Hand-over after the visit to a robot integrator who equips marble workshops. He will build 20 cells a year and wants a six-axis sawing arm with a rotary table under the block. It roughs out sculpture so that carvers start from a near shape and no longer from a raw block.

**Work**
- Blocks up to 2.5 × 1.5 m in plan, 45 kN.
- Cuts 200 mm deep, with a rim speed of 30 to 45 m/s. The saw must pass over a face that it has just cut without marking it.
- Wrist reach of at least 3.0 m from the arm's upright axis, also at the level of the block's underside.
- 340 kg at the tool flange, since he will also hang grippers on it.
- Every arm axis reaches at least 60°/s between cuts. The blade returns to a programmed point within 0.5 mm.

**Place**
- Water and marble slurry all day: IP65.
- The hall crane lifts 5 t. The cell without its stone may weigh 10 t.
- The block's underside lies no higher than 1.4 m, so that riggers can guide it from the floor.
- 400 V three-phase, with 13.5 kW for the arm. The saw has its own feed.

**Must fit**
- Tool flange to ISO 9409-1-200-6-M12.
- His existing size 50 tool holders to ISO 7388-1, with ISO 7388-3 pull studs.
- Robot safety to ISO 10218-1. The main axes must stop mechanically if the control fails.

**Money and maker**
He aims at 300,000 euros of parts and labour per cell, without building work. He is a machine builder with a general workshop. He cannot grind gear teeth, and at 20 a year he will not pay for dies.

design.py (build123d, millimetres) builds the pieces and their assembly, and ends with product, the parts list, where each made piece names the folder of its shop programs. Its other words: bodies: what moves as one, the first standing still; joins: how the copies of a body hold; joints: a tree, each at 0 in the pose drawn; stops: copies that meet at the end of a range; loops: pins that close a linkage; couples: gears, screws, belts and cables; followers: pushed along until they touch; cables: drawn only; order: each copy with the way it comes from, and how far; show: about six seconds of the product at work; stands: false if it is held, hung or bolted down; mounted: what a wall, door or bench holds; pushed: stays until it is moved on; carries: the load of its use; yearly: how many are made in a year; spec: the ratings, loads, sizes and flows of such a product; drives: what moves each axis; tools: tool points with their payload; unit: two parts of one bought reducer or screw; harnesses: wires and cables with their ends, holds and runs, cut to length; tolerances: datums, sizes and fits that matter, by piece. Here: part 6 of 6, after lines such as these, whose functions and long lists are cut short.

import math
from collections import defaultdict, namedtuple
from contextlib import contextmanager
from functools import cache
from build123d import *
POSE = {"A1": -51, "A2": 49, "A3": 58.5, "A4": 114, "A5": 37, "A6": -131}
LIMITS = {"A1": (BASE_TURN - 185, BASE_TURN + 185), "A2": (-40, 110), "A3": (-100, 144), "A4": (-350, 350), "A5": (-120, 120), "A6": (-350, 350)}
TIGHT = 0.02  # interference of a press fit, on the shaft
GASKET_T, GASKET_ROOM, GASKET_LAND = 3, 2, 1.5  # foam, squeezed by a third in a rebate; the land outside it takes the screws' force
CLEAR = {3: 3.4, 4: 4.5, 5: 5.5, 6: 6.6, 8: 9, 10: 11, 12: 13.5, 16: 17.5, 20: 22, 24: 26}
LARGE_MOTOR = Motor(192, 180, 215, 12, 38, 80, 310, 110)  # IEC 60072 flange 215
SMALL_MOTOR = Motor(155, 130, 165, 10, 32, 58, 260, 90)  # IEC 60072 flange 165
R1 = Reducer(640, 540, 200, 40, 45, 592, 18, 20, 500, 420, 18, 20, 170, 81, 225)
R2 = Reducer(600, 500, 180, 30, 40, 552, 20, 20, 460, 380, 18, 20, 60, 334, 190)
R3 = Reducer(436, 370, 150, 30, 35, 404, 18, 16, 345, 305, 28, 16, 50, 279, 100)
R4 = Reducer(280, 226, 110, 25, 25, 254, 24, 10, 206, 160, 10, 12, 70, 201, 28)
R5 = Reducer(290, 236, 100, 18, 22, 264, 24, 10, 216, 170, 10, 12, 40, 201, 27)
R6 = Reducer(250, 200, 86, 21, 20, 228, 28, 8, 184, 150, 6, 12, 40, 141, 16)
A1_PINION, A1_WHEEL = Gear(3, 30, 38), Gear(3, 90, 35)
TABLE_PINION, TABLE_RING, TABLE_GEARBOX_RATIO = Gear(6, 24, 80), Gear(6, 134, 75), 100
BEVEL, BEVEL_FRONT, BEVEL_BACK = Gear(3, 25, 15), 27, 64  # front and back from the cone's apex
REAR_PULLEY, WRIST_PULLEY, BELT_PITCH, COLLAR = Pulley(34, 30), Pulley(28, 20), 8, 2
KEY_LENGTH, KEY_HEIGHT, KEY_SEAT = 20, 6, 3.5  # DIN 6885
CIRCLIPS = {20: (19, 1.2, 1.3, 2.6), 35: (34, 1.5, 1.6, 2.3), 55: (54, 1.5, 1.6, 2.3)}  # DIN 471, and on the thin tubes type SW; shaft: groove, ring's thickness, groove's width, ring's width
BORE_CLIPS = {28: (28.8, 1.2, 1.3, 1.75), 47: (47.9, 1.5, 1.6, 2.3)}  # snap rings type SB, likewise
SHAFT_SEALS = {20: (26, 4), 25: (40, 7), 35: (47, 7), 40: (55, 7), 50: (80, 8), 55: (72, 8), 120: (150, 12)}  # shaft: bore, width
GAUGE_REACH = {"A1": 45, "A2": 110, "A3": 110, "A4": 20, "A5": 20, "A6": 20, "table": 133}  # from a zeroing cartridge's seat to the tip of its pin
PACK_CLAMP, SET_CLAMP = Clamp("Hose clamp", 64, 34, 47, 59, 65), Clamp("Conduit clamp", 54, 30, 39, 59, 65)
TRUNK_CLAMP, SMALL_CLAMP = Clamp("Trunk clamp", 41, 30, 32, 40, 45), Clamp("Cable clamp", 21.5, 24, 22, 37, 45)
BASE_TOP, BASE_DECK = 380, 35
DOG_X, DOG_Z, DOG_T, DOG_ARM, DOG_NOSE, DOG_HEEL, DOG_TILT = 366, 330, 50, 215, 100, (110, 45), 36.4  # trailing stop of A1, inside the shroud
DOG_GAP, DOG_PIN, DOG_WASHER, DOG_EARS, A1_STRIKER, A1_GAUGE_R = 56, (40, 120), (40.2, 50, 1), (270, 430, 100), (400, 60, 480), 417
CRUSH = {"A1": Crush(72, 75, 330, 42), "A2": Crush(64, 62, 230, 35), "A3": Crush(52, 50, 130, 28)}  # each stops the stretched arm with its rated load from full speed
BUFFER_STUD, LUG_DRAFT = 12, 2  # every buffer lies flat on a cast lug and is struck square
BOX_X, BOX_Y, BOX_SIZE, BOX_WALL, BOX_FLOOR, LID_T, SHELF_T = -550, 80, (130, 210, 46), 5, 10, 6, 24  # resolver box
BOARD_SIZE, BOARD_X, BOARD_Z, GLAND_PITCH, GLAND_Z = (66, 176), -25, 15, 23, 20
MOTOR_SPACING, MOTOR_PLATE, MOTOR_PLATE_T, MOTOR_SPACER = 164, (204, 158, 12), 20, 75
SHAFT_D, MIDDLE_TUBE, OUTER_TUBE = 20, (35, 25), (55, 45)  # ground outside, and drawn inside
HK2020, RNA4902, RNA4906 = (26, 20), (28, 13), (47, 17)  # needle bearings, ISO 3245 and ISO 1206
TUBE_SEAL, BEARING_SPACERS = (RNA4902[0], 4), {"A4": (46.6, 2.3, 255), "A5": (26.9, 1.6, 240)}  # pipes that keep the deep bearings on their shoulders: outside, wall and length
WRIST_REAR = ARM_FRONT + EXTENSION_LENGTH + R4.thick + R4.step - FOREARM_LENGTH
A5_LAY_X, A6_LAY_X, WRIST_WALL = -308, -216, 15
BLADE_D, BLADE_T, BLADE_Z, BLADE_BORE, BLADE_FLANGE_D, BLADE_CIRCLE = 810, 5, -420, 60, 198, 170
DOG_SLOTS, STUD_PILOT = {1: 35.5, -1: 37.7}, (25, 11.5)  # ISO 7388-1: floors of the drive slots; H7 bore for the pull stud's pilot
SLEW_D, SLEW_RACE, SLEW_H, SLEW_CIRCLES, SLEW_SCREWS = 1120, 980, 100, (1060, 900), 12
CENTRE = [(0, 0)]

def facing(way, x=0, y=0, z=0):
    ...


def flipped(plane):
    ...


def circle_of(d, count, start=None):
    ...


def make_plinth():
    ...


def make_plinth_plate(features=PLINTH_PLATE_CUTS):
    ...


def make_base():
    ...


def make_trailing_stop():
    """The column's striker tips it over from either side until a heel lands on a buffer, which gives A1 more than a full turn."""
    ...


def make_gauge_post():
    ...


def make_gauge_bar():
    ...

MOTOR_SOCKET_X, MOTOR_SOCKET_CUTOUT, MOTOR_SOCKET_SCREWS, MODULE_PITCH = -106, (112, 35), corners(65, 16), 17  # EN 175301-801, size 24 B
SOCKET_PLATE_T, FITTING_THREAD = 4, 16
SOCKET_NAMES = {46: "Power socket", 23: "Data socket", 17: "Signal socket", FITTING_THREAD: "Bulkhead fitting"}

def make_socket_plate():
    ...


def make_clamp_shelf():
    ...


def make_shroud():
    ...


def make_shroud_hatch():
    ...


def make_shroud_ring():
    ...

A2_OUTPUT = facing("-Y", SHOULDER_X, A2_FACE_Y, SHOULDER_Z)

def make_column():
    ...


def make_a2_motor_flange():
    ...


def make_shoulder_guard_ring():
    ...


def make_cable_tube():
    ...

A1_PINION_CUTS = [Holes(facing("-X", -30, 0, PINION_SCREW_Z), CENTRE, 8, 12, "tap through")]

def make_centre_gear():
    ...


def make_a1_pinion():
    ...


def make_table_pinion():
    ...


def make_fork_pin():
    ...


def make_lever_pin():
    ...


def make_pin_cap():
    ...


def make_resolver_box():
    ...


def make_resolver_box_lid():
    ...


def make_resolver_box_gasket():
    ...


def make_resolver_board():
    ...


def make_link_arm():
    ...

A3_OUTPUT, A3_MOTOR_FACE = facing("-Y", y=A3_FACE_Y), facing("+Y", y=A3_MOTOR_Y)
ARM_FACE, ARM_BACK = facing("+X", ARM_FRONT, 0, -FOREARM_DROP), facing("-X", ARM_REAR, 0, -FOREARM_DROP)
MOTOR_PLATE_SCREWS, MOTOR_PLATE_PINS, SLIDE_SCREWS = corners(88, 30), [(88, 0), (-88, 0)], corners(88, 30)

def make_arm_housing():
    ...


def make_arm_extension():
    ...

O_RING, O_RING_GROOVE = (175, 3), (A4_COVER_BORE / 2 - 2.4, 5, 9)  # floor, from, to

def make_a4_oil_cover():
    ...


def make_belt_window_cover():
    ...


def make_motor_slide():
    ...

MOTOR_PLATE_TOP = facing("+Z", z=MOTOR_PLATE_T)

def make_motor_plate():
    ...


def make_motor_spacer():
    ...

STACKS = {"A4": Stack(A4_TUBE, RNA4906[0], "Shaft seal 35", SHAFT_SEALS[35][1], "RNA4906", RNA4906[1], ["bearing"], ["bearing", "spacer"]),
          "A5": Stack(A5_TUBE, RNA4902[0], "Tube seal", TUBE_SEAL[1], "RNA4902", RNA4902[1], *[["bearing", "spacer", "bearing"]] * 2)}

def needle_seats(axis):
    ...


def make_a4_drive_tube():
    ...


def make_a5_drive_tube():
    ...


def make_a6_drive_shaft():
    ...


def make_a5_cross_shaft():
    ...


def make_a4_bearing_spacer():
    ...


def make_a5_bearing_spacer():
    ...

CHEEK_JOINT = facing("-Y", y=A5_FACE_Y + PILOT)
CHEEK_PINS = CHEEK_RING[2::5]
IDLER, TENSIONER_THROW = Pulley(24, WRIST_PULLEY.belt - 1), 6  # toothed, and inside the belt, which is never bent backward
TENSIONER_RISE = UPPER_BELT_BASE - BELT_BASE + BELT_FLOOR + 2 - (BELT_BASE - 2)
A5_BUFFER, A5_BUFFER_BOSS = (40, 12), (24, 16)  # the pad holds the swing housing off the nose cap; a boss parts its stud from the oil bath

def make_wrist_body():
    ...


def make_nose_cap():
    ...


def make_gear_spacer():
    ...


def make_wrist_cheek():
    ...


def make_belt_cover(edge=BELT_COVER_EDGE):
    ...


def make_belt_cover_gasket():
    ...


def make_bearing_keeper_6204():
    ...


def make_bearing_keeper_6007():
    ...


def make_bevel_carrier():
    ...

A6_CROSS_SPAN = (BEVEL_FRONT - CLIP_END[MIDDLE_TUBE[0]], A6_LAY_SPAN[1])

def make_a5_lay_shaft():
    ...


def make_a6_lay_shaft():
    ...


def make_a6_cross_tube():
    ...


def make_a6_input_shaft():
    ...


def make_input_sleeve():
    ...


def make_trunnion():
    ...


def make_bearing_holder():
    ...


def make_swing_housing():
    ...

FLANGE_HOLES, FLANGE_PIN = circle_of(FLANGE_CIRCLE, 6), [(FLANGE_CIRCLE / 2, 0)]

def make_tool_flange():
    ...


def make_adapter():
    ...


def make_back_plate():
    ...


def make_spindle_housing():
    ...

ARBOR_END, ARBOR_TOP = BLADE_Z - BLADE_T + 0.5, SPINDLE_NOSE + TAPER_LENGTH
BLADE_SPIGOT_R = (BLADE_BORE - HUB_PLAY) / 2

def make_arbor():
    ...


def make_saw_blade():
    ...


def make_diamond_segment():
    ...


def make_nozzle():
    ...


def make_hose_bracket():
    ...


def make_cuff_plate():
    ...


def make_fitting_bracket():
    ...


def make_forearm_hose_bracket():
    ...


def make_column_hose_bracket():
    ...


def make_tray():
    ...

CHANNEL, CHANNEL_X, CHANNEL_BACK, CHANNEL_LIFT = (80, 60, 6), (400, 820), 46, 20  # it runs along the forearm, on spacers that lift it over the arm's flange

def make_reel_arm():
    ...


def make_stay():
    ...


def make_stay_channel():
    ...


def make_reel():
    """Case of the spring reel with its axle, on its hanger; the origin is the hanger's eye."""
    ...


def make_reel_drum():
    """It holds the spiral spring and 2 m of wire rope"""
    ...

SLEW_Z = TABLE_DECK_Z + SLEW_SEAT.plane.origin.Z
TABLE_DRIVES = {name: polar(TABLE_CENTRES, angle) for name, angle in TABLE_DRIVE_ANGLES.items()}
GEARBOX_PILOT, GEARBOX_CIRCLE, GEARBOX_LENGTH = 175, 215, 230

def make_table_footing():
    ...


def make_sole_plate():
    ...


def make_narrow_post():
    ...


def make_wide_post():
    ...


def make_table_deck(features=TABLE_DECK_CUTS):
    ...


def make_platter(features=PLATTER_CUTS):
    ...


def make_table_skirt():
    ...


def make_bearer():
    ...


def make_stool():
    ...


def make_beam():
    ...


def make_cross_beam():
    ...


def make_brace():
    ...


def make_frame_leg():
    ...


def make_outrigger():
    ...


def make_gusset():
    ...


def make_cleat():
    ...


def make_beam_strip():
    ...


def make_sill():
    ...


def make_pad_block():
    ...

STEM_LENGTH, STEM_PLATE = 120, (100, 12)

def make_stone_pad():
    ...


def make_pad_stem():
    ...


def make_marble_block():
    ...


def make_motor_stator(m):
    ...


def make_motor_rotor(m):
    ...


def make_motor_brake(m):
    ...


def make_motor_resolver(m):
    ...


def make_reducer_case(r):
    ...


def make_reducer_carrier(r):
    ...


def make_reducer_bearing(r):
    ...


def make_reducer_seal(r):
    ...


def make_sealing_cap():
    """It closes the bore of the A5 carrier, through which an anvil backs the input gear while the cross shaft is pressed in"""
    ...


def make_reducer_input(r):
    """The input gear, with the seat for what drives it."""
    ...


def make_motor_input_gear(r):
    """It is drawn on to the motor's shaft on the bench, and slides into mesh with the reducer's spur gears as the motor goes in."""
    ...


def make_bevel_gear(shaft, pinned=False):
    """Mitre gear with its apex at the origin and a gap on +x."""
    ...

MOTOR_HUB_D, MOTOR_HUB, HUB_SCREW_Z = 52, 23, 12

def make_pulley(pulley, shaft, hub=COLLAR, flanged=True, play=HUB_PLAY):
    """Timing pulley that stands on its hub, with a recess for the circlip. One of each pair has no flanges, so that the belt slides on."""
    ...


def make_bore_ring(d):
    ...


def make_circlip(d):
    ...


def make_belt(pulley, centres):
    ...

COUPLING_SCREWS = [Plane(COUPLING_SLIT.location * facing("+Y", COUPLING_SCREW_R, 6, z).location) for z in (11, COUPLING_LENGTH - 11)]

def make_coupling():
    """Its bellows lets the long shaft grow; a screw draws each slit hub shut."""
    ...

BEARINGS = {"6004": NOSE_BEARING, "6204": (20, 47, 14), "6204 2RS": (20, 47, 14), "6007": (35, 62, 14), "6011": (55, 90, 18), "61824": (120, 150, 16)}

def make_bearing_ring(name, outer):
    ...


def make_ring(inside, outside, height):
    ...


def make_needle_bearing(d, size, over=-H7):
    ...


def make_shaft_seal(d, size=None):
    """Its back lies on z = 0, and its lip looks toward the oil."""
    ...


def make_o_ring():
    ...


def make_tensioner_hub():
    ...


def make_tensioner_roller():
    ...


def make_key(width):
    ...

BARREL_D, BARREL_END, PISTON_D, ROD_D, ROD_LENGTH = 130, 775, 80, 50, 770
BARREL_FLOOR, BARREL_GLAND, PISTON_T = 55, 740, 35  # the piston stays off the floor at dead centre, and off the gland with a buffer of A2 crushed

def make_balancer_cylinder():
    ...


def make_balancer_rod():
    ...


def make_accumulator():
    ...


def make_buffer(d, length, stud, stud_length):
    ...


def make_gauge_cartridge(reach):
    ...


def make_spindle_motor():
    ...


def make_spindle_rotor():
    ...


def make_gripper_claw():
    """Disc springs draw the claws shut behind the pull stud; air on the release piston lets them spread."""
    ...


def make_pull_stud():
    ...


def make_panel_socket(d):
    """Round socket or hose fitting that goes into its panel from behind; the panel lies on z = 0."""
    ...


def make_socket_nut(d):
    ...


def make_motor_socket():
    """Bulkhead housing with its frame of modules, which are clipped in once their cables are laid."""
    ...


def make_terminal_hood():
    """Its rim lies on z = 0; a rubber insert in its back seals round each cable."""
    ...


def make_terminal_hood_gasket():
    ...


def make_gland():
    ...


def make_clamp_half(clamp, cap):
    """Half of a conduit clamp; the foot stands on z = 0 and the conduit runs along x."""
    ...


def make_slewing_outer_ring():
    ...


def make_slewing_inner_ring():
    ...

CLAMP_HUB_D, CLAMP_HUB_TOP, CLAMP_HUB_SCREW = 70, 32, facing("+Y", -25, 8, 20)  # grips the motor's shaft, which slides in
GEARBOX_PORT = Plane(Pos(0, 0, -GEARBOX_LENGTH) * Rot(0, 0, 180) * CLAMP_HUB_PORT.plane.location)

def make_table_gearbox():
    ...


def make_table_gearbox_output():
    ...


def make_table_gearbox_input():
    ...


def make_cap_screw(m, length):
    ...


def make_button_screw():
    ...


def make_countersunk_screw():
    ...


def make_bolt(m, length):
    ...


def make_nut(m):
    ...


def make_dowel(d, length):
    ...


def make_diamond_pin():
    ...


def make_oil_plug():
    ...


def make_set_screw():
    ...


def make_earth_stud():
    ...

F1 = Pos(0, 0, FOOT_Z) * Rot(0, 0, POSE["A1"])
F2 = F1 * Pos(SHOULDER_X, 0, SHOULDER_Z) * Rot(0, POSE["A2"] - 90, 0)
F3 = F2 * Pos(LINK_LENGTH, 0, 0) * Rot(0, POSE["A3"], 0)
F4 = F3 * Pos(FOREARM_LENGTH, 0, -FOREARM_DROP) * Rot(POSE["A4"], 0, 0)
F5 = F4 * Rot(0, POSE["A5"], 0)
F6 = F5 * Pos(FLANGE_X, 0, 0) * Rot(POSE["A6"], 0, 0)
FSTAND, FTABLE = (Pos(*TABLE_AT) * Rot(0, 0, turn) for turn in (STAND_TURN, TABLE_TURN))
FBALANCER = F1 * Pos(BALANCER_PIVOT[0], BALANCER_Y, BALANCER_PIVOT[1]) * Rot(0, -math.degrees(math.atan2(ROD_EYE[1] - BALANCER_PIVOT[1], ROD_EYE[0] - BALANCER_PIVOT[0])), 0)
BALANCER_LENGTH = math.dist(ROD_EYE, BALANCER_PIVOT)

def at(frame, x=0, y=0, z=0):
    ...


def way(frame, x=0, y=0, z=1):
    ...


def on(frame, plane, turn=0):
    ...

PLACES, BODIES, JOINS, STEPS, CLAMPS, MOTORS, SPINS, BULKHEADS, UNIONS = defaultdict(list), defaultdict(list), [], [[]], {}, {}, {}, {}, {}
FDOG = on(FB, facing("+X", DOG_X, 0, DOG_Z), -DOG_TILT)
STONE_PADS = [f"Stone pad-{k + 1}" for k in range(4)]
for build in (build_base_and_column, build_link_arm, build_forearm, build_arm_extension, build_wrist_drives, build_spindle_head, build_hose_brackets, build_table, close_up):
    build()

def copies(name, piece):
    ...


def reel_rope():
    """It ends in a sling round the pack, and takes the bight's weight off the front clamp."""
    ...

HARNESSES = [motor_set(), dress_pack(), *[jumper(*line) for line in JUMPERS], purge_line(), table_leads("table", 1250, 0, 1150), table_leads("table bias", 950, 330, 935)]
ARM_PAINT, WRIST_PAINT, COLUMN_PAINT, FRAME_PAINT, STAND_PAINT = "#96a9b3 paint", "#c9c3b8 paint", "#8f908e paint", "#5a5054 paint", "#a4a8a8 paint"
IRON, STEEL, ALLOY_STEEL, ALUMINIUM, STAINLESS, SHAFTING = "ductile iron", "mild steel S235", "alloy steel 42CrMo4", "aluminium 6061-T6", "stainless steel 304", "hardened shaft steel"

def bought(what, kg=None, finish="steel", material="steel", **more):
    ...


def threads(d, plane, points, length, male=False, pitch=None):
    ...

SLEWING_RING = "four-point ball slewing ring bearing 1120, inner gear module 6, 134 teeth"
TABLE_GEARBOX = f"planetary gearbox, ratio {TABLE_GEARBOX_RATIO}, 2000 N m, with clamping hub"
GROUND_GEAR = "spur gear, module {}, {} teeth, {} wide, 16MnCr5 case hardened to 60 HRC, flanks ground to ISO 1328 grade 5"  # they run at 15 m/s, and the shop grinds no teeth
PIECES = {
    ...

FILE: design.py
    "Sealing cap": bought("rubber-covered sealing cap 40 x 4", None, "black rubber", "rubber FKM"),
    "Accumulator": bought("nitrogen diaphragm accumulator 2.8 l, 250 bar, precharged to 75 bar", 14, WRIST_PAINT, threads=threads(24, Plane.XY, CENTRE, 20, True, 1.5)),
    **{name: bought("single-use crush buffer {} x {} with a steel folding tube, {} kN over {} mm, M12".format(*CRUSH[axis]), CRUSH[axis].height / 100, "zinc steel",
                    threads=threads(BUFFER_STUD, Plane.XY, CENTRE, 14, True)) for axis, name in (("A1", "A1 crush buffer"), ("A2", "A2 crush buffer"), ("A3", "Stop buffer"))},
    "Trailing stop pin": bought("hardened dowel with a puller thread, ISO 8735 {} x {}".format(*DOG_PIN)),
    "Thrust washer": bought("shim ring DIN 988, {:.0f} x {} x {}".format(*DOG_WASHER)),
    "Wrist buffer": bought("polyurethane buffer {} x {}, 95 Shore A, M6".format(*A5_BUFFER), None, "black rubber", "polyurethane rubber", threads=threads(6, Plane.XY, CENTRE, 6, True)),
    **{f"Gauge cartridge {reach}": bought(f"gauge cartridge for zeroing, M8, sprung pin {reach} long", threads=threads(8, Plane.XY, CENTRE, 8, True)) for reach in GAUGE_REACH.values()},
    **{name: bought("spring reel 10 kg with hanger, 2 m of stainless wire rope and a hose sling", kg, WRIST_PAINT) for name, kg in (("Reel", 1.1), ("Reel drum", 0.9))},
    "Channel spacer": bought(f"steel spacer sleeve 11 x 25 x {CHANNEL_LIFT}", None, "zinc steel", STEEL),
    "Slewing outer ring": bought(SLEWING_RING, 115),
    "Slewing inner ring": bought(SLEWING_RING, 170, threads=threads(16, Plane.XY.offset(SLEW_H), circle_of(SLEW_CIRCLES[1], SLEW_SCREWS), 36)),
    "Table gearbox": bought(TABLE_GEARBOX, 26, "#55565a paint", threads=threads(10, facing("-Z", z=-GEARBOX_LENGTH), circle_of(SMALL_MOTOR.circle, 4), 22) + threads(16, GEARBOX_PORT, CENTRE, 14, pitch=1.5)),
    "Table gearbox output": bought(TABLE_GEARBOX, 14),
    "Table gearbox input": bought(TABLE_GEARBOX, 1.2, threads=threads(8, CLAMP_HUB_SCREW.offset(-9), CENTRE, 18)),
    "Centre gear": bought(GROUND_GEAR.format(*A1_WHEEL) + ", sold with the hollow reducer as its centre gear"),
    "A1 pinion": bought(GROUND_GEAR.format(*A1_PINION) + ", sold with the hollow reducer as its input gear, bore 38 H7 with keyway DIN 6885-1", threads=threads(8, A1_PINION_CUTS[0].plane, CENTRE, 11)),
    "Pad stem": bought("stainless levelling foot M24 x 120, plate 100", 1.3, "stainless steel", "stainless steel", threads=threads(24, Plane.XY.offset(-40), CENTRE, STEM_LENGTH, True)),
    **{f"Mitre gear {name}": bought(f"case-hardened mitre gear, module 3, 25 teeth, finished bore {text}")
       for name, text in (("20", "20 H7 with keyway"), ("20, pinned", "20 H7 with keyway and pin hole"), ("35", "35 H7 with a flat"))},
    **{name: bought(f"steel timing pulley HTD 8M, {text}") for name, text in (
        ("A4 tube pulley", "34 teeth, bore 55 H7 with a flat"), ("A5 tube pulley", "34 teeth, bore 35 H7 with a flat"), ("Cross tube pulley", "28 teeth, bore 35 H7 with a flat"),
        ("Wrist pulley", "28 teeth, bore 20 H7 with keyway"), ("Cross shaft pulley", "28 teeth, bore 20 R7 with keyway"), ("Long wrist pulley", "28 teeth, hub 28, bore 20 H7 with keyway"))},
    "Motor pulley": bought(f"steel timing pulley HTD 8M, 34 teeth, hub {MOTOR_HUB}, bore 32 H7 with keyway", threads=threads(8, facing("-X", -MOTOR_HUB_D / 2, 0, HUB_SCREW_Z), CENTRE, 11)),
    **{name: bought(f"carbon-cord toothed belt {size}", None, "black rubber", "rubber") for name, size in (("Motor belt", "600-8M-30"), ("A5 belt", "840-8M-20"), ("A6 belt", "656-8M-20"))},
    "Shaft coupling": bought("metal bellows coupling 60 N m with keyed clamping hubs, bores 20 and 32", 0.7,
                             threads=[thread for screw in COUPLING_SCREWS for thread in threads(5, screw.offset(-7), CENTRE, 13)]),

    **{f"Bearing {name} {ring} ring": {"bought": f"BEARING {name}"} if name in ("6004", "6204") else bought("sealed ball bearing {} C3, {} x {} x {}".format(name, *size))
       for name, size in BEARINGS.items() for ring in ("inner", "outer")},
    **{f"Needle bearing {name}": bought(f"needle bearing {name}-2RS, sealed and greased") for name in ("HK2020", "RNA4902", "RNA4906")},
    **{f"Circlip {d}": bought(("circlip DIN 471" if d == SHAFT_D else "shaft snap ring type SW") + f", {d} x {size[1]}", None, "blackened steel", "spring steel", flexible=True) for d, size in CIRCLIPS.items()},
    **{f"Bore ring {d}": bought(f"bore snap ring type SB, {d} x {size[1]}", None, "blackened steel", "spring steel", flexible=True) for d, size in BORE_CLIPS.items()},
    "Tube seal": bought("radial shaft seal {} x {} x {}".format(SHAFT_D, *TUBE_SEAL), None, "black rubber", "rubber FKM"),
    **{f"Shaft seal {d}": bought("radial shaft seal {} x {} x {}".format(d, *size), None, "black rubber", "rubber FKM") for d, size in SHAFT_SEALS.items()},
    "O-ring": {"bought": "ORING {}x{}".format(*O_RING), "material": "rubber NBR"},
    **{f"Tensioner {part}": bought(f"eccentric tension idler HTD 8M, {IDLER.teeth} teeth, with ball bearing, throw {TENSIONER_THROW}") for part in ("hub", "roller")},
    "Tensioner spacer": bought(f"steel spacer sleeve 9 x 24 x {TENSIONER_RISE}"),
    "Guard spacer": bought("steel spacer sleeve 5.5 x 12 x 20", None, COLUMN_PAINT, STEEL),
    "Earth stud": bought("earthing stud M8 for a 16 mm2 lug", None, "zinc steel", threads=threads(8, Plane.XY, CENTRE, 12, True)),
    "Set screw, thread lock": {"bought": "ISO4026 M8x10"},
    "Button screw, thread lock": {"bought": "ISO7380 M8x16"},
    "Retaining washer": bought("large washer ISO 7093 M8"),
    "Key 6": bought(f"parallel key DIN 6885-1 A {KEY_HEIGHT} x {KEY_HEIGHT} x {KEY_LENGTH}"),
    **{f"{size.name} {half}": bought(f"{half} of a two-part conduit clamp, bore {size.bore}", None, "#b5b3ad plastic", "PA6")
       for size in (PACK_CLAMP, SET_CLAMP, TRUNK_CLAMP, SMALL_CLAMP) for half in ("foot", "cap")},
    **{SOCKET_NAMES[d] + part: bought("nut of a " * bool(part) + text, None, "nickel", "brass", threads=threads(d, Plane.XY.offset(length), CENTRE, length, not part, 1.5))
       for d, text in zip(SOCKET_NAMES, (*[f"rear-mounting {socket}, IP68, with potted backshell and cable gland" for socket in ("power socket M40, 630 V 70 A", "signal socket M23", "signal socket M17")],
                                         "bulkhead hose fitting"))
       for part, length in (("", 28), (" nut", 6))},
    "Motor socket": bought("coded heavy-duty bulkhead connector, size 24 B, IP65, six crimp modules 830 V 40 A with leading earth", 0.45, "#8a8d90 paint", "aluminium"),
    "Terminal hood": bought("die-cast rear hood for a size 24 B bulkhead connector, IP68, with a sealing insert for six cables", 0.4, "#8a8d90 paint", "aluminium",
                            threads=threads(4, Plane.XY.offset(-GASKET_ROOM), MOTOR_SOCKET_SCREWS, 12)),
    "Terminal hood gasket": bought("gasket of the size 24 B rear hood", None, "black rubber", "rubber NBR"),
    "Diamond pin": bought("hardened diamond locating pin 16 x 40"),
    "Board spacer": bought("spacer sleeve 3.2 x 6 x 5", None, "white plastic", "PA6"),
    "Cable gland": bought("EMC cable gland M12x1.5 with a contact spring for the screen, IP68", None, "nickel", "brass", threads=threads(12, Plane.XY, CENTRE, BOX_WALL, True, 1.5)),
    "Oil plug": bought("taper screw plug DIN 906 M16x1.5", threads=threads(16, Plane.XY, CENTRE, 8, True, 1.5)),
    "Foot bolt": {"bought": "ISO4017 M24x80"},
    "Blade screw, thread lock": {"bought": "ISO10642 M8x20"},
    **{name: {"bought": standard + name[len(word):].split(",")[0]} for name in PLACES for word, standard in (("Cap screw", "ISO4762"), ("Nut", "ISO4032"), ("Washer", "ISO7089"), ("Dowel", "ISO2338")) if name.startswith(word)},
}


def close_bores(plane, d, points=CENTRE, **more):
    return [{"at": at(plane.location, x + d / 2, y, -2), "size": "H7", **more} for x, y in points]


TOLERANCES = {  # dowel holes and fitting bores
    "Column": {"features": close_bores(A2_OUTPUT.offset(-R2.step - R2.thick), R2.body)},
    **{f"{axis} drive tube": {"features": [bore_ for seat in needle_seats(axis) for bore_ in close_bores(seat.plane, seat.d)]} for axis in STACKS},
    "A6 cross tube": {"features": close_bores(facing("+Z", z=A6_CROSS_SPAN[1]), HK2020[0]) + [{"at": [0, MIDDLE_TUBE[0] / 2, (BEVEL_FRONT + BEVEL_BACK) / 2], "size": "h6"}]},
    "Arbor": {"features": close_bores(facing("+Z", z=ARBOR_TOP), STUD_PILOT[0]) + [{"at": [BLADE_SPIGOT_R, 0, BLADE_Z - 2], "size": "js6"}]},
    "Arm housing": {"features": close_bores(ARM_BACK, 10, MOTOR_PLATE_PINS, position=0.08) + close_bores(A3_OUTPUT.offset(-R3.step - R3.thick), R3.body)},
    "Motor plate": {"features": close_bores(MOTOR_PLATE_TOP, 10, MOTOR_PLATE_PINS[:1], position=0.08)},
    "Wrist body": {"features": close_bores(CHEEK_JOINT, 16, CHEEK_PINS, position=0.02)},
    "Wrist cheek": {"features": close_bores(flipped(CHEEK_JOINT), 16, CHEEK_PINS, position=0.02)},
    "Tool flange": {"features": close_bores(Plane.XY, 12, FLANGE_PIN, position=0.02)},
    "Back plate": {"features": close_bores(facing("-Z"), 12, FLANGE_PIN, position=0.02)},
}

# ================================================================ joints and drives
LINKS = ["base", "column", "link arm", "forearm", "wrist", "swing", "flange"]
AXES = {"A1": F1 * Pos(0, 0, BASE_TOP + 100), "A2": on(F2, facing("+Y")), "A3": on(F3, facing("+Y", y=-140)),
        "A4": on(F4, facing("+X", WRIST_REAR - 55)), "A5": on(F5, facing("+Y")), "A6": on(F6, facing("+X", -70))}


def hinge(name, carrier, body, frame, **more):
    return {"name": name, "type": "hinge", "on": carrier, "moves": body, "at": at(frame), "axis": way(frame), **more}


def reduces(axis, body, ratio):
    return {"follows": body, "drive": axis, "ratio": ratio, "between": [f"{axis} reducer input gear-1", f"{axis} reducer carrier-1"], "unit": True}


def meshes(body, driver):
    return {"follows": body, "drive": driver, "ratio": -1, "between": [next(c for c in BODIES[b] if c.startswith("Mitre")) for b in (body, driver)]}


def belted(body, driver, belt):
    return {"follows": body, "drive": driver, "between": [next(c for c in BODIES[b] if "pulley" in c) for b in (body, driver)], "belt": belt}


def drive(axis, rated, peak, speed, **more):
    return {"joint": axis, "by": list(MOTORS[axis][2:4]), "rated": rated, "peak": peak, "speed": speed, "brake": True, **more}


def unwound(axis):
    """A4 and A6 wind the same hose pack round the wrist: each has its whole travel once the other two wrist axes are at zero, but both cannot stand at their limits together."""
    return {"after": {other: -POSE[other] for other in ("A4", "A5", "A6") if other != axis}} if axis in ("A4", "A6") else {}


CARVING_CYCLE = [
    (-4, -17, 27.5, 7.5, 8, -11.5, 0, 1.1),  # skim the ridge with the blade flat
    (-4, -25, 20, -8, 2, 9, 0, 0.5),  # lift
    (16, -16.5, 13.5, -65, -2.5, -21.5, 25, 1.4),  # index the block and stand the blade upright
    (16, -12, 17.5, -54, -7.5, -34.5, 25, 0.5),  # plunge
    (10, -26.5, 38.5, -42, -5.5, -51, 25, 1.1),  # cut across the hollow
    (10, -32, 35, -55, -1.5, -35.5, 25, 0.4),  # lift
    (-25, -25, 15, 10, 15, 30, 0, 1.4),  # swing clear while the block turns back
    (0, 0, 0, 0, 0, 0, 0, 0.8),
]

if __name__ == "__main__":
    assembly = Compound(children=[
        *copies("Plinth", make_plinth()),  # Plinth
        *copies("Plinth plate", make_plinth_plate()),  # Plinth plate
        *copies("Washer M20", make_ring(21, 37, 3)),  # Washer M20
        *copies("Nut M20", make_nut(20)),  # Nut M20
        *copies("Dowel 16x40", make_dowel(16, 40)),  # Dowel 16x40
        *copies("Diamond pin", make_diamond_pin()),  # Diamond pin
        *copies("Column", make_column()),  # Column
        *copies("A1 reducer case", make_reducer_case(R1)),  # A1 reducer case
        *copies("A1 reducer carrier", make_reducer_carrier(R1)),  # A1 reducer carrier
        *copies("A1 reducer input gear", make_reducer_input(R1)),  # A1 reducer input gear
        *copies("A1 main bearing", make_reducer_bearing(R1)),  # A1 main bearing
        *copies("A1 lip seal", make_reducer_seal(R1)),  # A1 lip seal
        *copies("Centre gear", make_centre_gear()),  # Centre gear
        *copies("Cap screw M8x30, thread lock", make_cap_screw(8, 30)),  # Cap screw M8x30, thread lock
        *copies("Cap screw M20x80", make_cap_screw(20, 80)),  # Cap screw M20x80
        *copies("Shroud", make_shroud()),  # Shroud
        *copies("Shroud ring", make_shroud_ring()),  # Shroud ring
        *copies("Shroud hatch", make_shroud_hatch()),  # Shroud hatch
        *copies("Cap screw M4x6, thread lock", make_cap_screw(4, 6)),  # Cap screw M4x6, thread lock
        *copies("Base", make_base()),  # Base
        *copies("Shaft seal 120", make_shaft_seal(120)),  # Shaft seal 120
        *copies("A1 crush buffer", make_buffer(*CRUSH["A1"][:2], BUFFER_STUD, 14)),  # A1 crush buffer
        *copies("Trailing stop", make_trailing_stop()),  # Trailing stop
        *copies("Thrust washer", make_ring(*DOG_WASHER)),  # Thrust washer
        *copies("Trailing stop pin", make_dowel(DOG_PIN[0] + TIGHT, DOG_PIN[1])),  # Trailing stop pin
        *copies("Gauge post", make_gauge_post()),  # Gauge post
        *copies("Cap screw M20x70", make_cap_screw(20, 70)),  # Cap screw M20x70
        *copies("Trunk clamp foot", make_clamp_half(TRUNK_CLAMP, cap=False)),  # Trunk clamp foot
        *copies("Trunk clamp cap", make_clamp_half(TRUNK_CLAMP, cap=True)),  # Trunk clamp cap
        *copies("Cap screw M6x45, thread lock", make_cap_screw(6, 45)),  # Cap screw M6x45, thread lock
        *copies("Foot bolt", make_bolt(24, 80)),  # Foot bolt
        *copies("Cable tube", make_cable_tube()),  # Cable tube
        *copies("Retaining washer", make_ring(8.4, 24, 2)),  # Retaining washer
        *copies("Cap screw M8x16, thread lock", make_cap_screw(8, 16)),  # Cap screw M8x16, thread lock
        *copies("Earth stud", make_earth_stud()),  # Earth stud
        *copies("Socket plate", make_socket_plate()),  # Socket plate
        *copies("Clamp shelf", make_clamp_shelf()),  # Clamp shelf
        *copies("Motor socket", make_motor_socket()),  # Motor socket
        *copies("Terminal hood gasket", make_terminal_hood_gasket()),  # Terminal hood gasket
        *copies("Terminal hood", make_terminal_hood()),  # Terminal hood
        *copies("Cap screw M4x20, thread lock", make_cap_screw(4, 20)),  # Cap screw M4x20, thread lock
        *copies("Cap screw M4x12, thread lock", make_cap_screw(4, 12)),  # Cap screw M4x12, thread lock
        *copies("Data socket", make_panel_socket(23)),  # Data socket
        *copies("Data socket nut", make_socket_nut(23)),  # Data socket nut
        *copies("Signal socket", make_panel_socket(17)),  # Signal socket
        *copies("Signal socket nut", make_socket_nut(17)),  # Signal socket nut
        *copies("Power socket", make_panel_socket(46)),  # Power socket
        *copies("Power socket nut", make_socket_nut(46)),  # Power socket nut
        *copies("Bulkhead fitting", make_panel_socket(FITTING_THREAD)),  # Bulkhead fitting
        *copies("Bulkhead fitting nut", make_socket_nut(FITTING_THREAD)),  # Bulkhead fitting nut
        *copies("Cap screw M6x16, thread lock", make_cap_screw(6, 16)),  # Cap screw M6x16, thread lock
        *copies("Large motor stator", make_motor_stator(LARGE_MOTOR)),  # Large motor stator
        *copies("Large motor rotor", make_motor_rotor(LARGE_MOTOR)),  # Large motor rotor
        *copies("Large motor brake", make_motor_brake(LARGE_MOTOR)),  # Large motor brake
        *copies("Large motor resolver", make_motor_resolver(LARGE_MOTOR)),  # Large motor resolver
        *copies("A1 pinion", make_a1_pinion()),  # A1 pinion
        *copies("Set screw, thread lock", make_set_screw()),  # Set screw, thread lock
        *copies("Cap screw M12x30, thread lock", make_cap_screw(12, 30)),  # Cap screw M12x30, thread lock
        *copies("Oil plug", make_oil_plug()),  # Oil plug
        *copies("Gauge cartridge 20", make_gauge_cartridge(20)),  # Gauge cartridge 20
        *copies("Gauge cartridge 45", make_gauge_cartridge(45)),  # Gauge cartridge 45
        *copies("Gauge cartridge 110", make_gauge_cartridge(110)),  # Gauge cartridge 110
        *copies("Gauge cartridge 133", make_gauge_cartridge(133)),  # Gauge cartridge 133
        *copies("Gauge bar", make_gauge_bar()),  # Gauge bar
        *copies("Resolver box", make_resolver_box()),  # Resolver box
        *copies("Cable gland", make_gland()),  # Cable gland
        *copies("Cap screw M6x35, thread lock", make_cap_screw(6, 35)),  # Cap screw M6x35, thread lock
        *copies("Board spacer", make_ring(3.2, 6, BOARD_Z - BOX_FLOOR)),  # Board spacer
        *copies("Resolver board", make_resolver_board()),  # Resolver board
        *copies("Cap screw M3x12, thread lock", make_cap_screw(3, 12)),  # Cap screw M3x12, thread lock
        *copies("A2 reducer case", make_reducer_case(R2)),  # A2 reducer case
        *copies("A2 reducer carrier", make_reducer_carrier(R2)),  # A2 reducer carrier
        *copies("A2 reducer input gear", make_motor_input_gear(R2)),  # A2 reducer input gear
        *copies("A2 main bearing", make_reducer_bearing(R2)),  # A2 main bearing
        *copies("A2 lip seal", make_reducer_seal(R2)),  # A2 lip seal
        *copies("Shoulder guard ring", make_shoulder_guard_ring()),  # Shoulder guard ring
        *copies("A2 motor flange", make_a2_motor_flange()),  # A2 motor flange
        *copies("Guard spacer", make_ring(CLEAR[5], 12, R2.case_screw)),  # Guard spacer
        *copies("Cap screw M5x30, thread lock", make_cap_screw(5, 30)),  # Cap screw M5x30, thread lock
        *copies("Stop buffer", make_buffer(*CRUSH["A3"][:2], BUFFER_STUD, 14)),  # Stop buffer
        *copies("A2 crush buffer", make_buffer(*CRUSH["A2"][:2], BUFFER_STUD, 14)),  # A2 crush buffer
        *copies("Link arm", make_link_arm()),  # Link arm
        *copies("Balancer cylinder", make_balancer_cylinder()),  # Balancer cylinder
        *copies("Balancer rod", make_balancer_rod()),  # Balancer rod
        *copies("Accumulator", make_accumulator()),  # Accumulator
        *copies("Fork pin", make_fork_pin()),  # Fork pin
        *copies("Pin cap", make_pin_cap()),  # Pin cap
        *copies("Cap screw M10x20, thread lock", make_cap_screw(10, 20)),  # Cap screw M10x20, thread lock
        *copies("Lever pin", make_lever_pin()),  # Lever pin
        *copies("Arm housing", make_arm_housing()),  # Arm housing
        *copies("Shaft seal 50", make_shaft_seal(50)),  # Shaft seal 50
        *copies("A3 reducer case", make_reducer_case(R3)),  # A3 reducer case
        *copies("A3 reducer carrier", make_reducer_carrier(R3)),  # A3 reducer carrier
        *copies("A3 reducer input gear", make_motor_input_gear(R3)),  # A3 reducer input gear
        *copies("A3 main bearing", make_reducer_bearing(R3)),  # A3 main bearing
        *copies("A3 lip seal", make_reducer_seal(R3)),  # A3 lip seal
        *copies("Cap screw M16x60", make_cap_screw(16, 60)),  # Cap screw M16x60
        *copies("Arm extension", make_arm_extension()),  # Arm extension
        *copies("A4 reducer case", make_reducer_case(R4)),  # A4 reducer case
        *copies("A4 reducer carrier", make_reducer_carrier(R4)),  # A4 reducer carrier
        *copies("A4 reducer input gear", make_reducer_input(R4)),  # A4 reducer input gear
        *copies("A4 main bearing", make_reducer_bearing(R4)),  # A4 main bearing
        *copies("A4 lip seal", make_reducer_seal(R4)),  # A4 lip seal
        *copies("Cap screw M10x40, thread lock", make_cap_screw(10, 40)),  # Cap screw M10x40, thread lock
        *copies("Wrist body", make_wrist_body()),  # Wrist body
        *copies("Wrist buffer", make_buffer(*A5_BUFFER, 6, 6)),  # Wrist buffer
        *copies("Shaft seal 35", make_shaft_seal(35)),  # Shaft seal 35
        *copies("Input sleeve", make_input_sleeve()),  # Input sleeve
        *copies("Bearing 6007 inner ring", make_bearing_ring("6007", outer=False)),  # Bearing 6007 inner ring
        *copies("Bearing 6007 outer ring", make_bearing_ring("6007", outer=True)),  # Bearing 6007 outer ring
        *copies("A5 drive tube", make_a5_drive_tube()),  # A5 drive tube
        *copies("Tube seal", make_shaft_seal(SHAFT_D, TUBE_SEAL)),  # Tube seal
        *copies("Needle bearing RNA4902", make_needle_bearing(SHAFT_D, RNA4902)),  # Needle bearing RNA4902
        *copies("A5 bearing spacer", make_a5_bearing_spacer()),  # A5 bearing spacer
        *copies("Shaft seal 20", make_shaft_seal(20)),  # Shaft seal 20
        *copies("Mitre gear 35", make_bevel_gear(35)),  # Mitre gear 35
        *copies("Needle bearing HK2020", make_needle_bearing(SHAFT_D, HK2020, TIGHT)),  # Needle bearing HK2020
        *copies("A6 drive shaft", make_a6_drive_shaft()),  # A6 drive shaft
        *copies("Key 6", make_key(6)),  # Key 6
        *copies("Circlip 20", make_circlip(20)),  # Circlip 20
        *copies("Circlip 35", make_circlip(35)),  # Circlip 35
        *copies("Bore ring 28", make_bore_ring(28)),  # Bore ring 28
        *copies("Circlip 55", make_circlip(55)),  # Circlip 55
        *copies("Bore ring 47", make_bore_ring(47)),  # Bore ring 47
        *copies("Mitre gear 20", make_bevel_gear(20)),  # Mitre gear 20
        *copies("Mitre gear 20, pinned", make_bevel_gear(20, pinned=True)),  # Mitre gear 20, pinned
        *copies("Dowel 5x50", make_dowel(5, 50)),  # Dowel 5x50
        *copies("Gear spacer", make_gear_spacer()),  # Gear spacer
        *copies("Bearing 6004 inner ring", make_bearing_ring("6004", outer=False)),  # Bearing 6004 inner ring
        *copies("Bearing 6004 outer ring", make_bearing_ring("6004", outer=True)),  # Bearing 6004 outer ring
        *copies("Button screw, thread lock", make_button_screw()),  # Button screw, thread lock
        *copies("Nose cap", make_nose_cap()),  # Nose cap
        *copies("Bevel carrier", make_bevel_carrier()),  # Bevel carrier
        *copies("Shaft seal 25", make_shaft_seal(25)),  # Shaft seal 25
        *copies("Bearing 6204 inner ring", make_bearing_ring("6204", outer=False)),  # Bearing 6204 inner ring
        *copies("Bearing 6204 outer ring", make_bearing_ring("6204", outer=True)),  # Bearing 6204 outer ring
        *copies("Bearing 6204 2RS inner ring", make_bearing_ring("6204 2RS", outer=False)),  # Bearing 6204 2RS inner ring
        *copies("Bearing 6204 2RS outer ring", make_bearing_ring("6204 2RS", outer=True)),  # Bearing 6204 2RS outer ring
        *copies("A5 lay shaft", make_a5_lay_shaft()),  # A5 lay shaft
        *copies("A6 lay shaft", make_a6_lay_shaft()),  # A6 lay shaft
        *copies("Cap screw M8x20, thread lock", make_cap_screw(8, 20)),  # Cap screw M8x20, thread lock
        *copies("Swing housing", make_swing_housing()),  # Swing housing
        *copies("Bearing keeper 6204", make_bearing_keeper_6204()),  # Bearing keeper 6204
        *copies("Bearing keeper 6007", make_bearing_keeper_6007()),  # Bearing keeper 6007
        *copies("Bearing holder", make_bearing_holder()),  # Bearing holder
        *copies("A6 input shaft", make_a6_input_shaft()),  # A6 input shaft
        *copies("A6 reducer case", make_reducer_case(R6)),  # A6 reducer case
        *copies("A6 reducer carrier", make_reducer_carrier(R6)),  # A6 reducer carrier
        *copies("A6 reducer input gear", make_reducer_input(R6)),  # A6 reducer input gear
        *copies("A6 main bearing", make_reducer_bearing(R6)),  # A6 main bearing
        *copies("A6 lip seal", make_reducer_seal(R6)),  # A6 lip seal
        *copies("Cap screw M8x35, thread lock", make_cap_screw(8, 35)),  # Cap screw M8x35, thread lock
        *copies("A5 reducer case", make_reducer_case(R5)),  # A5 reducer case
        *copies("A5 reducer carrier", make_reducer_carrier(R5)),  # A5 reducer carrier
        *copies("A5 reducer input gear", make_reducer_input(R5)),  # A5 reducer input gear
        *copies("A5 main bearing", make_reducer_bearing(R5)),  # A5 main bearing
        *copies("A5 lip seal", make_reducer_seal(R5)),  # A5 lip seal
        *copies("Sealing cap", make_sealing_cap()),  # Sealing cap
        *copies("Wrist cheek", make_wrist_cheek()),  # Wrist cheek
        *copies("Cap screw M12x45", make_cap_screw(12, 45)),  # Cap screw M12x45
        *copies("Cap screw M16x50", make_cap_screw(16, 50)),  # Cap screw M16x50
        *copies("Bearing 61824 inner ring", make_bearing_ring("61824", outer=False)),  # Bearing 61824 inner ring
        *copies("Bearing 61824 outer ring", make_bearing_ring("61824", outer=True)),  # Bearing 61824 outer ring
        *copies("Trunnion", make_trunnion()),  # Trunnion
        *copies("Shaft seal 40", make_shaft_seal(40)),  # Shaft seal 40
        *copies("A6 cross tube", make_a6_cross_tube()),  # A6 cross tube
        *copies("Cap screw M6x25, thread lock", make_cap_screw(6, 25)),  # Cap screw M6x25, thread lock
        *copies("Cross tube pulley", make_pulley(WRIST_PULLEY, MIDDLE_TUBE[0])),  # Cross tube pulley
        *copies("Wrist pulley", make_pulley(WRIST_PULLEY, SHAFT_D, flanged=False)),  # Wrist pulley
        *copies("Cross shaft pulley", make_pulley(WRIST_PULLEY, SHAFT_D, flanged=False, play=-TIGHT)),  # Cross shaft pulley
        *copies("A6 belt", make_belt(WRIST_PULLEY, -A6_LAY_X)),  # A6 belt
        *copies("A5 cross shaft", make_a5_cross_shaft()),  # A5 cross shaft
        *copies("Long wrist pulley", make_pulley(WRIST_PULLEY, SHAFT_D, 28)),  # Long wrist pulley
        *copies("A5 belt", make_belt(WRIST_PULLEY, -A5_LAY_X)),  # A5 belt
        *copies("Tensioner hub", make_tensioner_hub()),  # Tensioner hub
        *copies("Tensioner roller", make_tensioner_roller()),  # Tensioner roller
        *copies("Tensioner spacer", make_ring(CLEAR[8], 24, TENSIONER_RISE)),  # Tensioner spacer
        *copies("Cap screw M8x60, thread lock", make_cap_screw(8, 60)),  # Cap screw M8x60, thread lock
        *copies("Belt cover gasket", make_belt_cover_gasket()),  # Belt cover gasket
        *copies("Belt cover", make_belt_cover()),  # Belt cover
        *copies("Cap screw M12x130", make_cap_screw(12, 130)),  # Cap screw M12x130
        *copies("A4 drive tube", make_a4_drive_tube()),  # A4 drive tube
        *copies("A4 bearing spacer", make_a4_bearing_spacer()),  # A4 bearing spacer
        *copies("A4 oil cover", make_a4_oil_cover()),  # A4 oil cover
        *copies("Shaft seal 55", make_shaft_seal(55)),  # Shaft seal 55
        *copies("O-ring", make_o_ring()),  # O-ring
        *copies("Cap screw M6x20, thread lock", make_cap_screw(6, 20)),  # Cap screw M6x20, thread lock
        *copies("Needle bearing RNA4906", make_needle_bearing(MIDDLE_TUBE[0], RNA4906)),  # Needle bearing RNA4906
        *copies("Bearing 6011 inner ring", make_bearing_ring("6011", outer=False)),  # Bearing 6011 inner ring
        *copies("Bearing 6011 outer ring", make_bearing_ring("6011", outer=True)),  # Bearing 6011 outer ring
        *copies("A4 tube pulley", make_pulley(REAR_PULLEY, OUTER_TUBE[0])),  # A4 tube pulley
        *copies("A5 tube pulley", make_pulley(REAR_PULLEY, MIDDLE_TUBE[0], 0)),  # A5 tube pulley
        *copies("Shaft coupling", make_coupling()),  # Shaft coupling
        *copies("Cap screw M5x16, thread lock", make_cap_screw(5, 16)),  # Cap screw M5x16, thread lock
        *copies("Dowel 10x24", make_dowel(10, 24)),  # Dowel 10x24
        *copies("Motor plate", make_motor_plate()),  # Motor plate
        *copies("Motor slide", make_motor_slide()),  # Motor slide
        *copies("Washer M8", make_ring(8.4, 16, 1.6)),  # Washer M8
        *copies("Small motor stator", make_motor_stator(SMALL_MOTOR)),  # Small motor stator
        *copies("Small motor rotor", make_motor_rotor(SMALL_MOTOR)),  # Small motor rotor
        *copies("Small motor brake", make_motor_brake(SMALL_MOTOR)),  # Small motor brake
        *copies("Small motor resolver", make_motor_resolver(SMALL_MOTOR)),  # Small motor resolver
        *copies("Motor pulley", make_pulley(REAR_PULLEY, SMALL_MOTOR.shaft, MOTOR_HUB, flanged=False)),  # Motor pulley
        *copies("Motor belt", make_belt(REAR_PULLEY, MOTOR_SPACING)),  # Motor belt
        *copies("Cap screw M10x30, thread lock", make_cap_screw(10, 30)),  # Cap screw M10x30, thread lock
        *copies("Belt window cover", make_belt_window_cover()),  # Belt window cover
        *copies("Motor spacer", make_motor_spacer()),  # Motor spacer
        *copies("Cap screw M10x110, thread lock", make_cap_screw(10, 110)),  # Cap screw M10x110, thread lock
        *copies("Tool flange", make_tool_flange()),  # Tool flange
        *copies("Cap screw M12x35, thread lock", make_cap_screw(12, 35)),  # Cap screw M12x35, thread lock
        *copies("Dowel 12x60", make_dowel(12, 60)),  # Dowel 12x60
        *copies("Adapter", make_adapter()),  # Adapter
        *copies("Back plate", make_back_plate()),  # Back plate
        *copies("Hose bracket", make_hose_bracket()),  # Hose bracket
        *copies("Cap screw M12x60", make_cap_screw(12, 60)),  # Cap screw M12x60
        *copies("Spindle housing", make_spindle_housing()),  # Spindle housing
        *copies("Spindle motor", make_spindle_motor()),  # Spindle motor
        *copies("Spindle rotor", make_spindle_rotor()),  # Spindle rotor
        *copies("Gripper claw", make_gripper_claw()),  # Gripper claw
        *copies("Nozzle", make_nozzle()),  # Nozzle
        *copies("Arbor", make_arbor()),  # Arbor
        *copies("Pull stud", make_pull_stud()),  # Pull stud
        *copies("Saw blade", make_saw_blade()),  # Saw blade
        *copies("Diamond segment", make_diamond_segment()),  # Diamond segment
        *copies("Blade screw, thread lock", make_countersunk_screw()),  # Blade screw, thread lock
        *copies("Hose clamp foot", make_clamp_half(PACK_CLAMP, cap=False)),  # Hose clamp foot
        *copies("Hose clamp cap", make_clamp_half(PACK_CLAMP, cap=True)),  # Hose clamp cap
        *copies("Cap screw M6x65, thread lock", make_cap_screw(6, 65)),  # Cap screw M6x65, thread lock
        *copies("Column hose bracket", make_column_hose_bracket()),  # Column hose bracket
        *copies("Cap screw M10x25, thread lock", make_cap_screw(10, 25)),  # Cap screw M10x25, thread lock
        *copies("Conduit clamp foot", make_clamp_half(SET_CLAMP, cap=False)),  # Conduit clamp foot
        *copies("Conduit clamp cap", make_clamp_half(SET_CLAMP, cap=True)),  # Conduit clamp cap
        *copies("Cable clamp foot", make_clamp_half(SMALL_CLAMP, cap=False)),  # Cable clamp foot
        *copies("Cable clamp cap", make_clamp_half(SMALL_CLAMP, cap=True)),  # Cable clamp cap
        *copies("Forearm hose bracket", make_forearm_hose_bracket()),  # Forearm hose bracket
        *copies("Stay channel", make_stay_channel()),  # Stay channel
        *copies("Channel spacer", make_ring(CLEAR[10], 25, CHANNEL_LIFT)),  # Channel spacer
        *copies("Reel drum", make_reel_drum()),  # Reel drum
        *copies("Cuff plate", make_cuff_plate()),  # Cuff plate
        *copies("Fitting bracket", make_fitting_bracket()),  # Fitting bracket
        *copies("Tray", make_tray()),  # Tray
        *copies("Reel arm", make_reel_arm()),  # Reel arm
        *copies("Stay", make_stay()),  # Stay
        *copies("Reel", make_reel()),  # Reel
        *copies("Cap screw M10x60, thread lock", make_cap_screw(10, 60)),  # Cap screw M10x60, thread lock
        *copies("Nut M10", make_nut(10)),  # Nut M10
        *copies("Cap screw M8x12, thread lock", make_cap_screw(8, 12)),  # Cap screw M8x12, thread lock
        *copies("Cap screw M8x25, thread lock", make_cap_screw(8, 25)),  # Cap screw M8x25, thread lock
        *copies("Cap screw M20x180", make_cap_screw(20, 180)),  # Cap screw M20x180
        *copies("Table footing", make_table_footing()),  # Table footing
        *copies("Sole plate", make_sole_plate()),  # Sole plate
        *copies("Narrow post", make_narrow_post()),  # Narrow post
        *copies("Wide post", make_wide_post()),  # Wide post
        *copies("Table deck", make_table_deck()),  # Table deck
        *copies("Table gearbox", make_table_gearbox()),  # Table gearbox
        *copies("Table gearbox output", make_table_gearbox_output()),  # Table gearbox output
        *copies("Table gearbox input", make_table_gearbox_input()),  # Table gearbox input
        *copies("Table pinion", make_table_pinion()),  # Table pinion
        *copies("Slewing outer ring", make_slewing_outer_ring()),  # Slewing outer ring
        *copies("Slewing inner ring", make_slewing_inner_ring()),  # Slewing inner ring
        *copies("Cap screw M16x90", make_cap_screw(16, 90)),  # Cap screw M16x90
        *copies("Platter", make_platter()),  # Platter
        *copies("Table skirt", make_table_skirt()),  # Table skirt
        *copies("Beam", make_beam()),  # Beam
        *copies("Cross beam", make_cross_beam()),  # Cross beam
        *copies("Pad block", make_pad_block()),  # Pad block
        *copies("Cleat", make_cleat()),  # Cleat
        *copies("Beam strip", make_beam_strip()),  # Beam strip
        *copies("Sill", make_sill()),  # Sill
        *copies("Frame leg", make_frame_leg()),  # Frame leg
        *copies("Outrigger", make_outrigger()),  # Outrigger
        *copies("Gusset", make_gusset()),  # Gusset
        *copies("Bearer", make_bearer()),  # Bearer
        *copies("Stool", make_stool()),  # Stool
        *copies("Brace", make_brace()),  # Brace
        *copies("Cap screw M20x140", make_cap_screw(20, 140)),  # Cap screw M20x140
        *copies("Pad stem", make_pad_stem()),  # Pad stem
        *copies("Nut M24", make_nut(24)),  # Nut M24
        *copies("Stone pad", make_stone_pad()),  # Stone pad
        *copies("Resolver box gasket", make_resolver_box_gasket()),  # Resolver box gasket

        *copies("Resolver box lid", make_resolver_box_lid()),  # Resolver box lid
        *copies("Cap screw M4x16, thread lock", make_cap_screw(4, 16)),  # Cap screw M4x16, thread lock
        *copies("Marble block", make_marble_block()),  # Marble block
    ])

product = {
    "name": "Stone carving robot arm with saw spindle and rotary table",
    "yearly": 20,  # cells that an integrator builds
    "pieces": PIECES,
    "bodies": dict(BODIES),
    "joins": JOINS,
    "tolerances": TOLERANCES,
    "joints": [
        *[hinge(axis, LINKS[k], LINKS[k + 1], frame, range=[end - POSE[axis] for end in LIMITS[axis]], **unwound(axis))
          for k, (axis, frame) in enumerate(AXES.items())],  # the controller's limits; buffers stand behind those of A1, A2, A3 and A5
        hinge("trailing stop", "base", "trailing stop", FDOG, range=[0, 2 * DOG_TILT]),
        hinge("table", "base", "table", FTABLE * Pos(0, 0, SLEW_Z + 40)),
        *[hinge(body, carrier, body, frame) for body, (carrier, frame) in SPINS.items()],
        hinge("balancer", "column", "balancer", on(FBALANCER, facing("+Y"))),
        {"name": "balancer rod", "type": "slide", "on": "balancer", "moves": "balancer rod", "at": at(FBALANCER, 600), "axis": way(FBALANCER, 1, 0, 0),
         "range": [BARREL_FLOOR + ROD_LENGTH - BALANCER_LENGTH, BARREL_GLAND - PISTON_T + ROD_LENGTH - BALANCER_LENGTH]},
    ],
    "stops": [{"joint": "trailing stop", "at": 2 * DOG_TILT * k, "between": ["Trailing stop-1", f"A1 crush buffer-{k + 1}"]} for k in range(2)],
    "followers": [{"joint": "trailing stop", "between": ["Trailing stop-1", "Column-1"], "pushed": True}],
    "loops": [{"between": ["balancer rod", "link arm"], "at": at(FBALANCER, BALANCER_LENGTH), "axis": way(F1, 0, 1, 0)}],
    "couples": [  # each train with the axes before it at rest; the controller makes up for what A4 adds to A5, and both to A6
        reduces("A1", "A1 input", -R1.ratio),
        {"follows": "A1 rotor", "drive": "A1 input", "ratio": -A1_WHEEL.teeth / A1_PINION.teeth, "between": ["A1 pinion-1", "Centre gear-1"]},
        reduces("A2", "A2 rotor", -R2.ratio), reduces("A3", "A3 rotor", -R3.ratio),
        reduces("A4", "A4 tube", R4.ratio), belted("A4 rotor", "A4 tube", "Motor belt-1"),
        reduces("A5", "A5 cross shaft", -R5.ratio), belted("A5 lay shaft", "A5 cross shaft", "A5 belt-1"), meshes("A5 tube", "A5 lay shaft"), belted("A5 rotor", "A5 tube", "Motor belt-2"),
        reduces("A6", "A6 input", R6.ratio), meshes("A6 cross tube", "A6 input"), belted("A6 lay shaft", "A6 cross tube", "A6 belt-1"), meshes("A6 shaft", "A6 lay shaft"),
        *[couple for k, name in enumerate(TABLE_DRIVES, 1) for couple in (
            {"follows": f"{name} pinion", "drive": "table", "ratio": TABLE_RING.teeth / TABLE_PINION.teeth, "between": [f"Table pinion-{k}", "Slewing inner ring-1"]},
            {"follows": f"{name} rotor", "drive": f"{name} pinion", "ratio": TABLE_GEARBOX_RATIO, "between": [f"Table gearbox input-{k}", f"Table gearbox output-{k}"], "unit": True})],
    ],
    "drives": [  # stall torque x ratio x 0.8 to 0.85, up to 1,600 rpm, and the motor's rated power from there on; peaks as the reducers allow
        drive("A1", 9300, 22000, 80), drive("A2", 13500, 34000, 64), drive("A3", 11300, 22000, 75),  # A1 is held to 80 for the sake of its buffers
        drive("A4", 3500, 7000, 90), drive("A5", 3500, 7000, 83, **{"with": "A4"}),
        drive("A6", 1700, 3500, 130, **{"with": "A4"}),  # its motor turns with A5 too
        drive("table", 8000, 14000, 30),
        {"joint": "spindle", "by": ["Spindle motor-1", "Spindle rotor-1"], "rated": 280, "peak": 400, "speed": 5400},
    ],
    "tools": [{"on": "Tool flange-1", "at": at(F6), "payload_kg": 340}],
    "carries": [{"on": STONE_PADS, "newtons": 45000}],
    "harnesses": HARNESSES,
    "cables": [reel_rope()],
    "order": STEPS[0],
    "show": [
        {"move": {**dict(zip([*POSE, "table"], angles)), "spindle": -720 * (k + 1)}, "seconds": seconds} for k, (*angles, seconds) in enumerate(CARVING_CYCLE)],
    "stands": False,
    "mounted": ["Plinth-1", "Table footing-1"],  # dowelled to the hall's slab with bonded bars
    "spec": {"grams": 8_900_000,  # the arm's 2,400 kg, and estimates: spindle head 200, plinth and plate 4,450, table 1,850
             "volts": 400, "watts": 13500, "ip": 65, "mates": [["Tool flange-1", "PCD 200"]]},
}
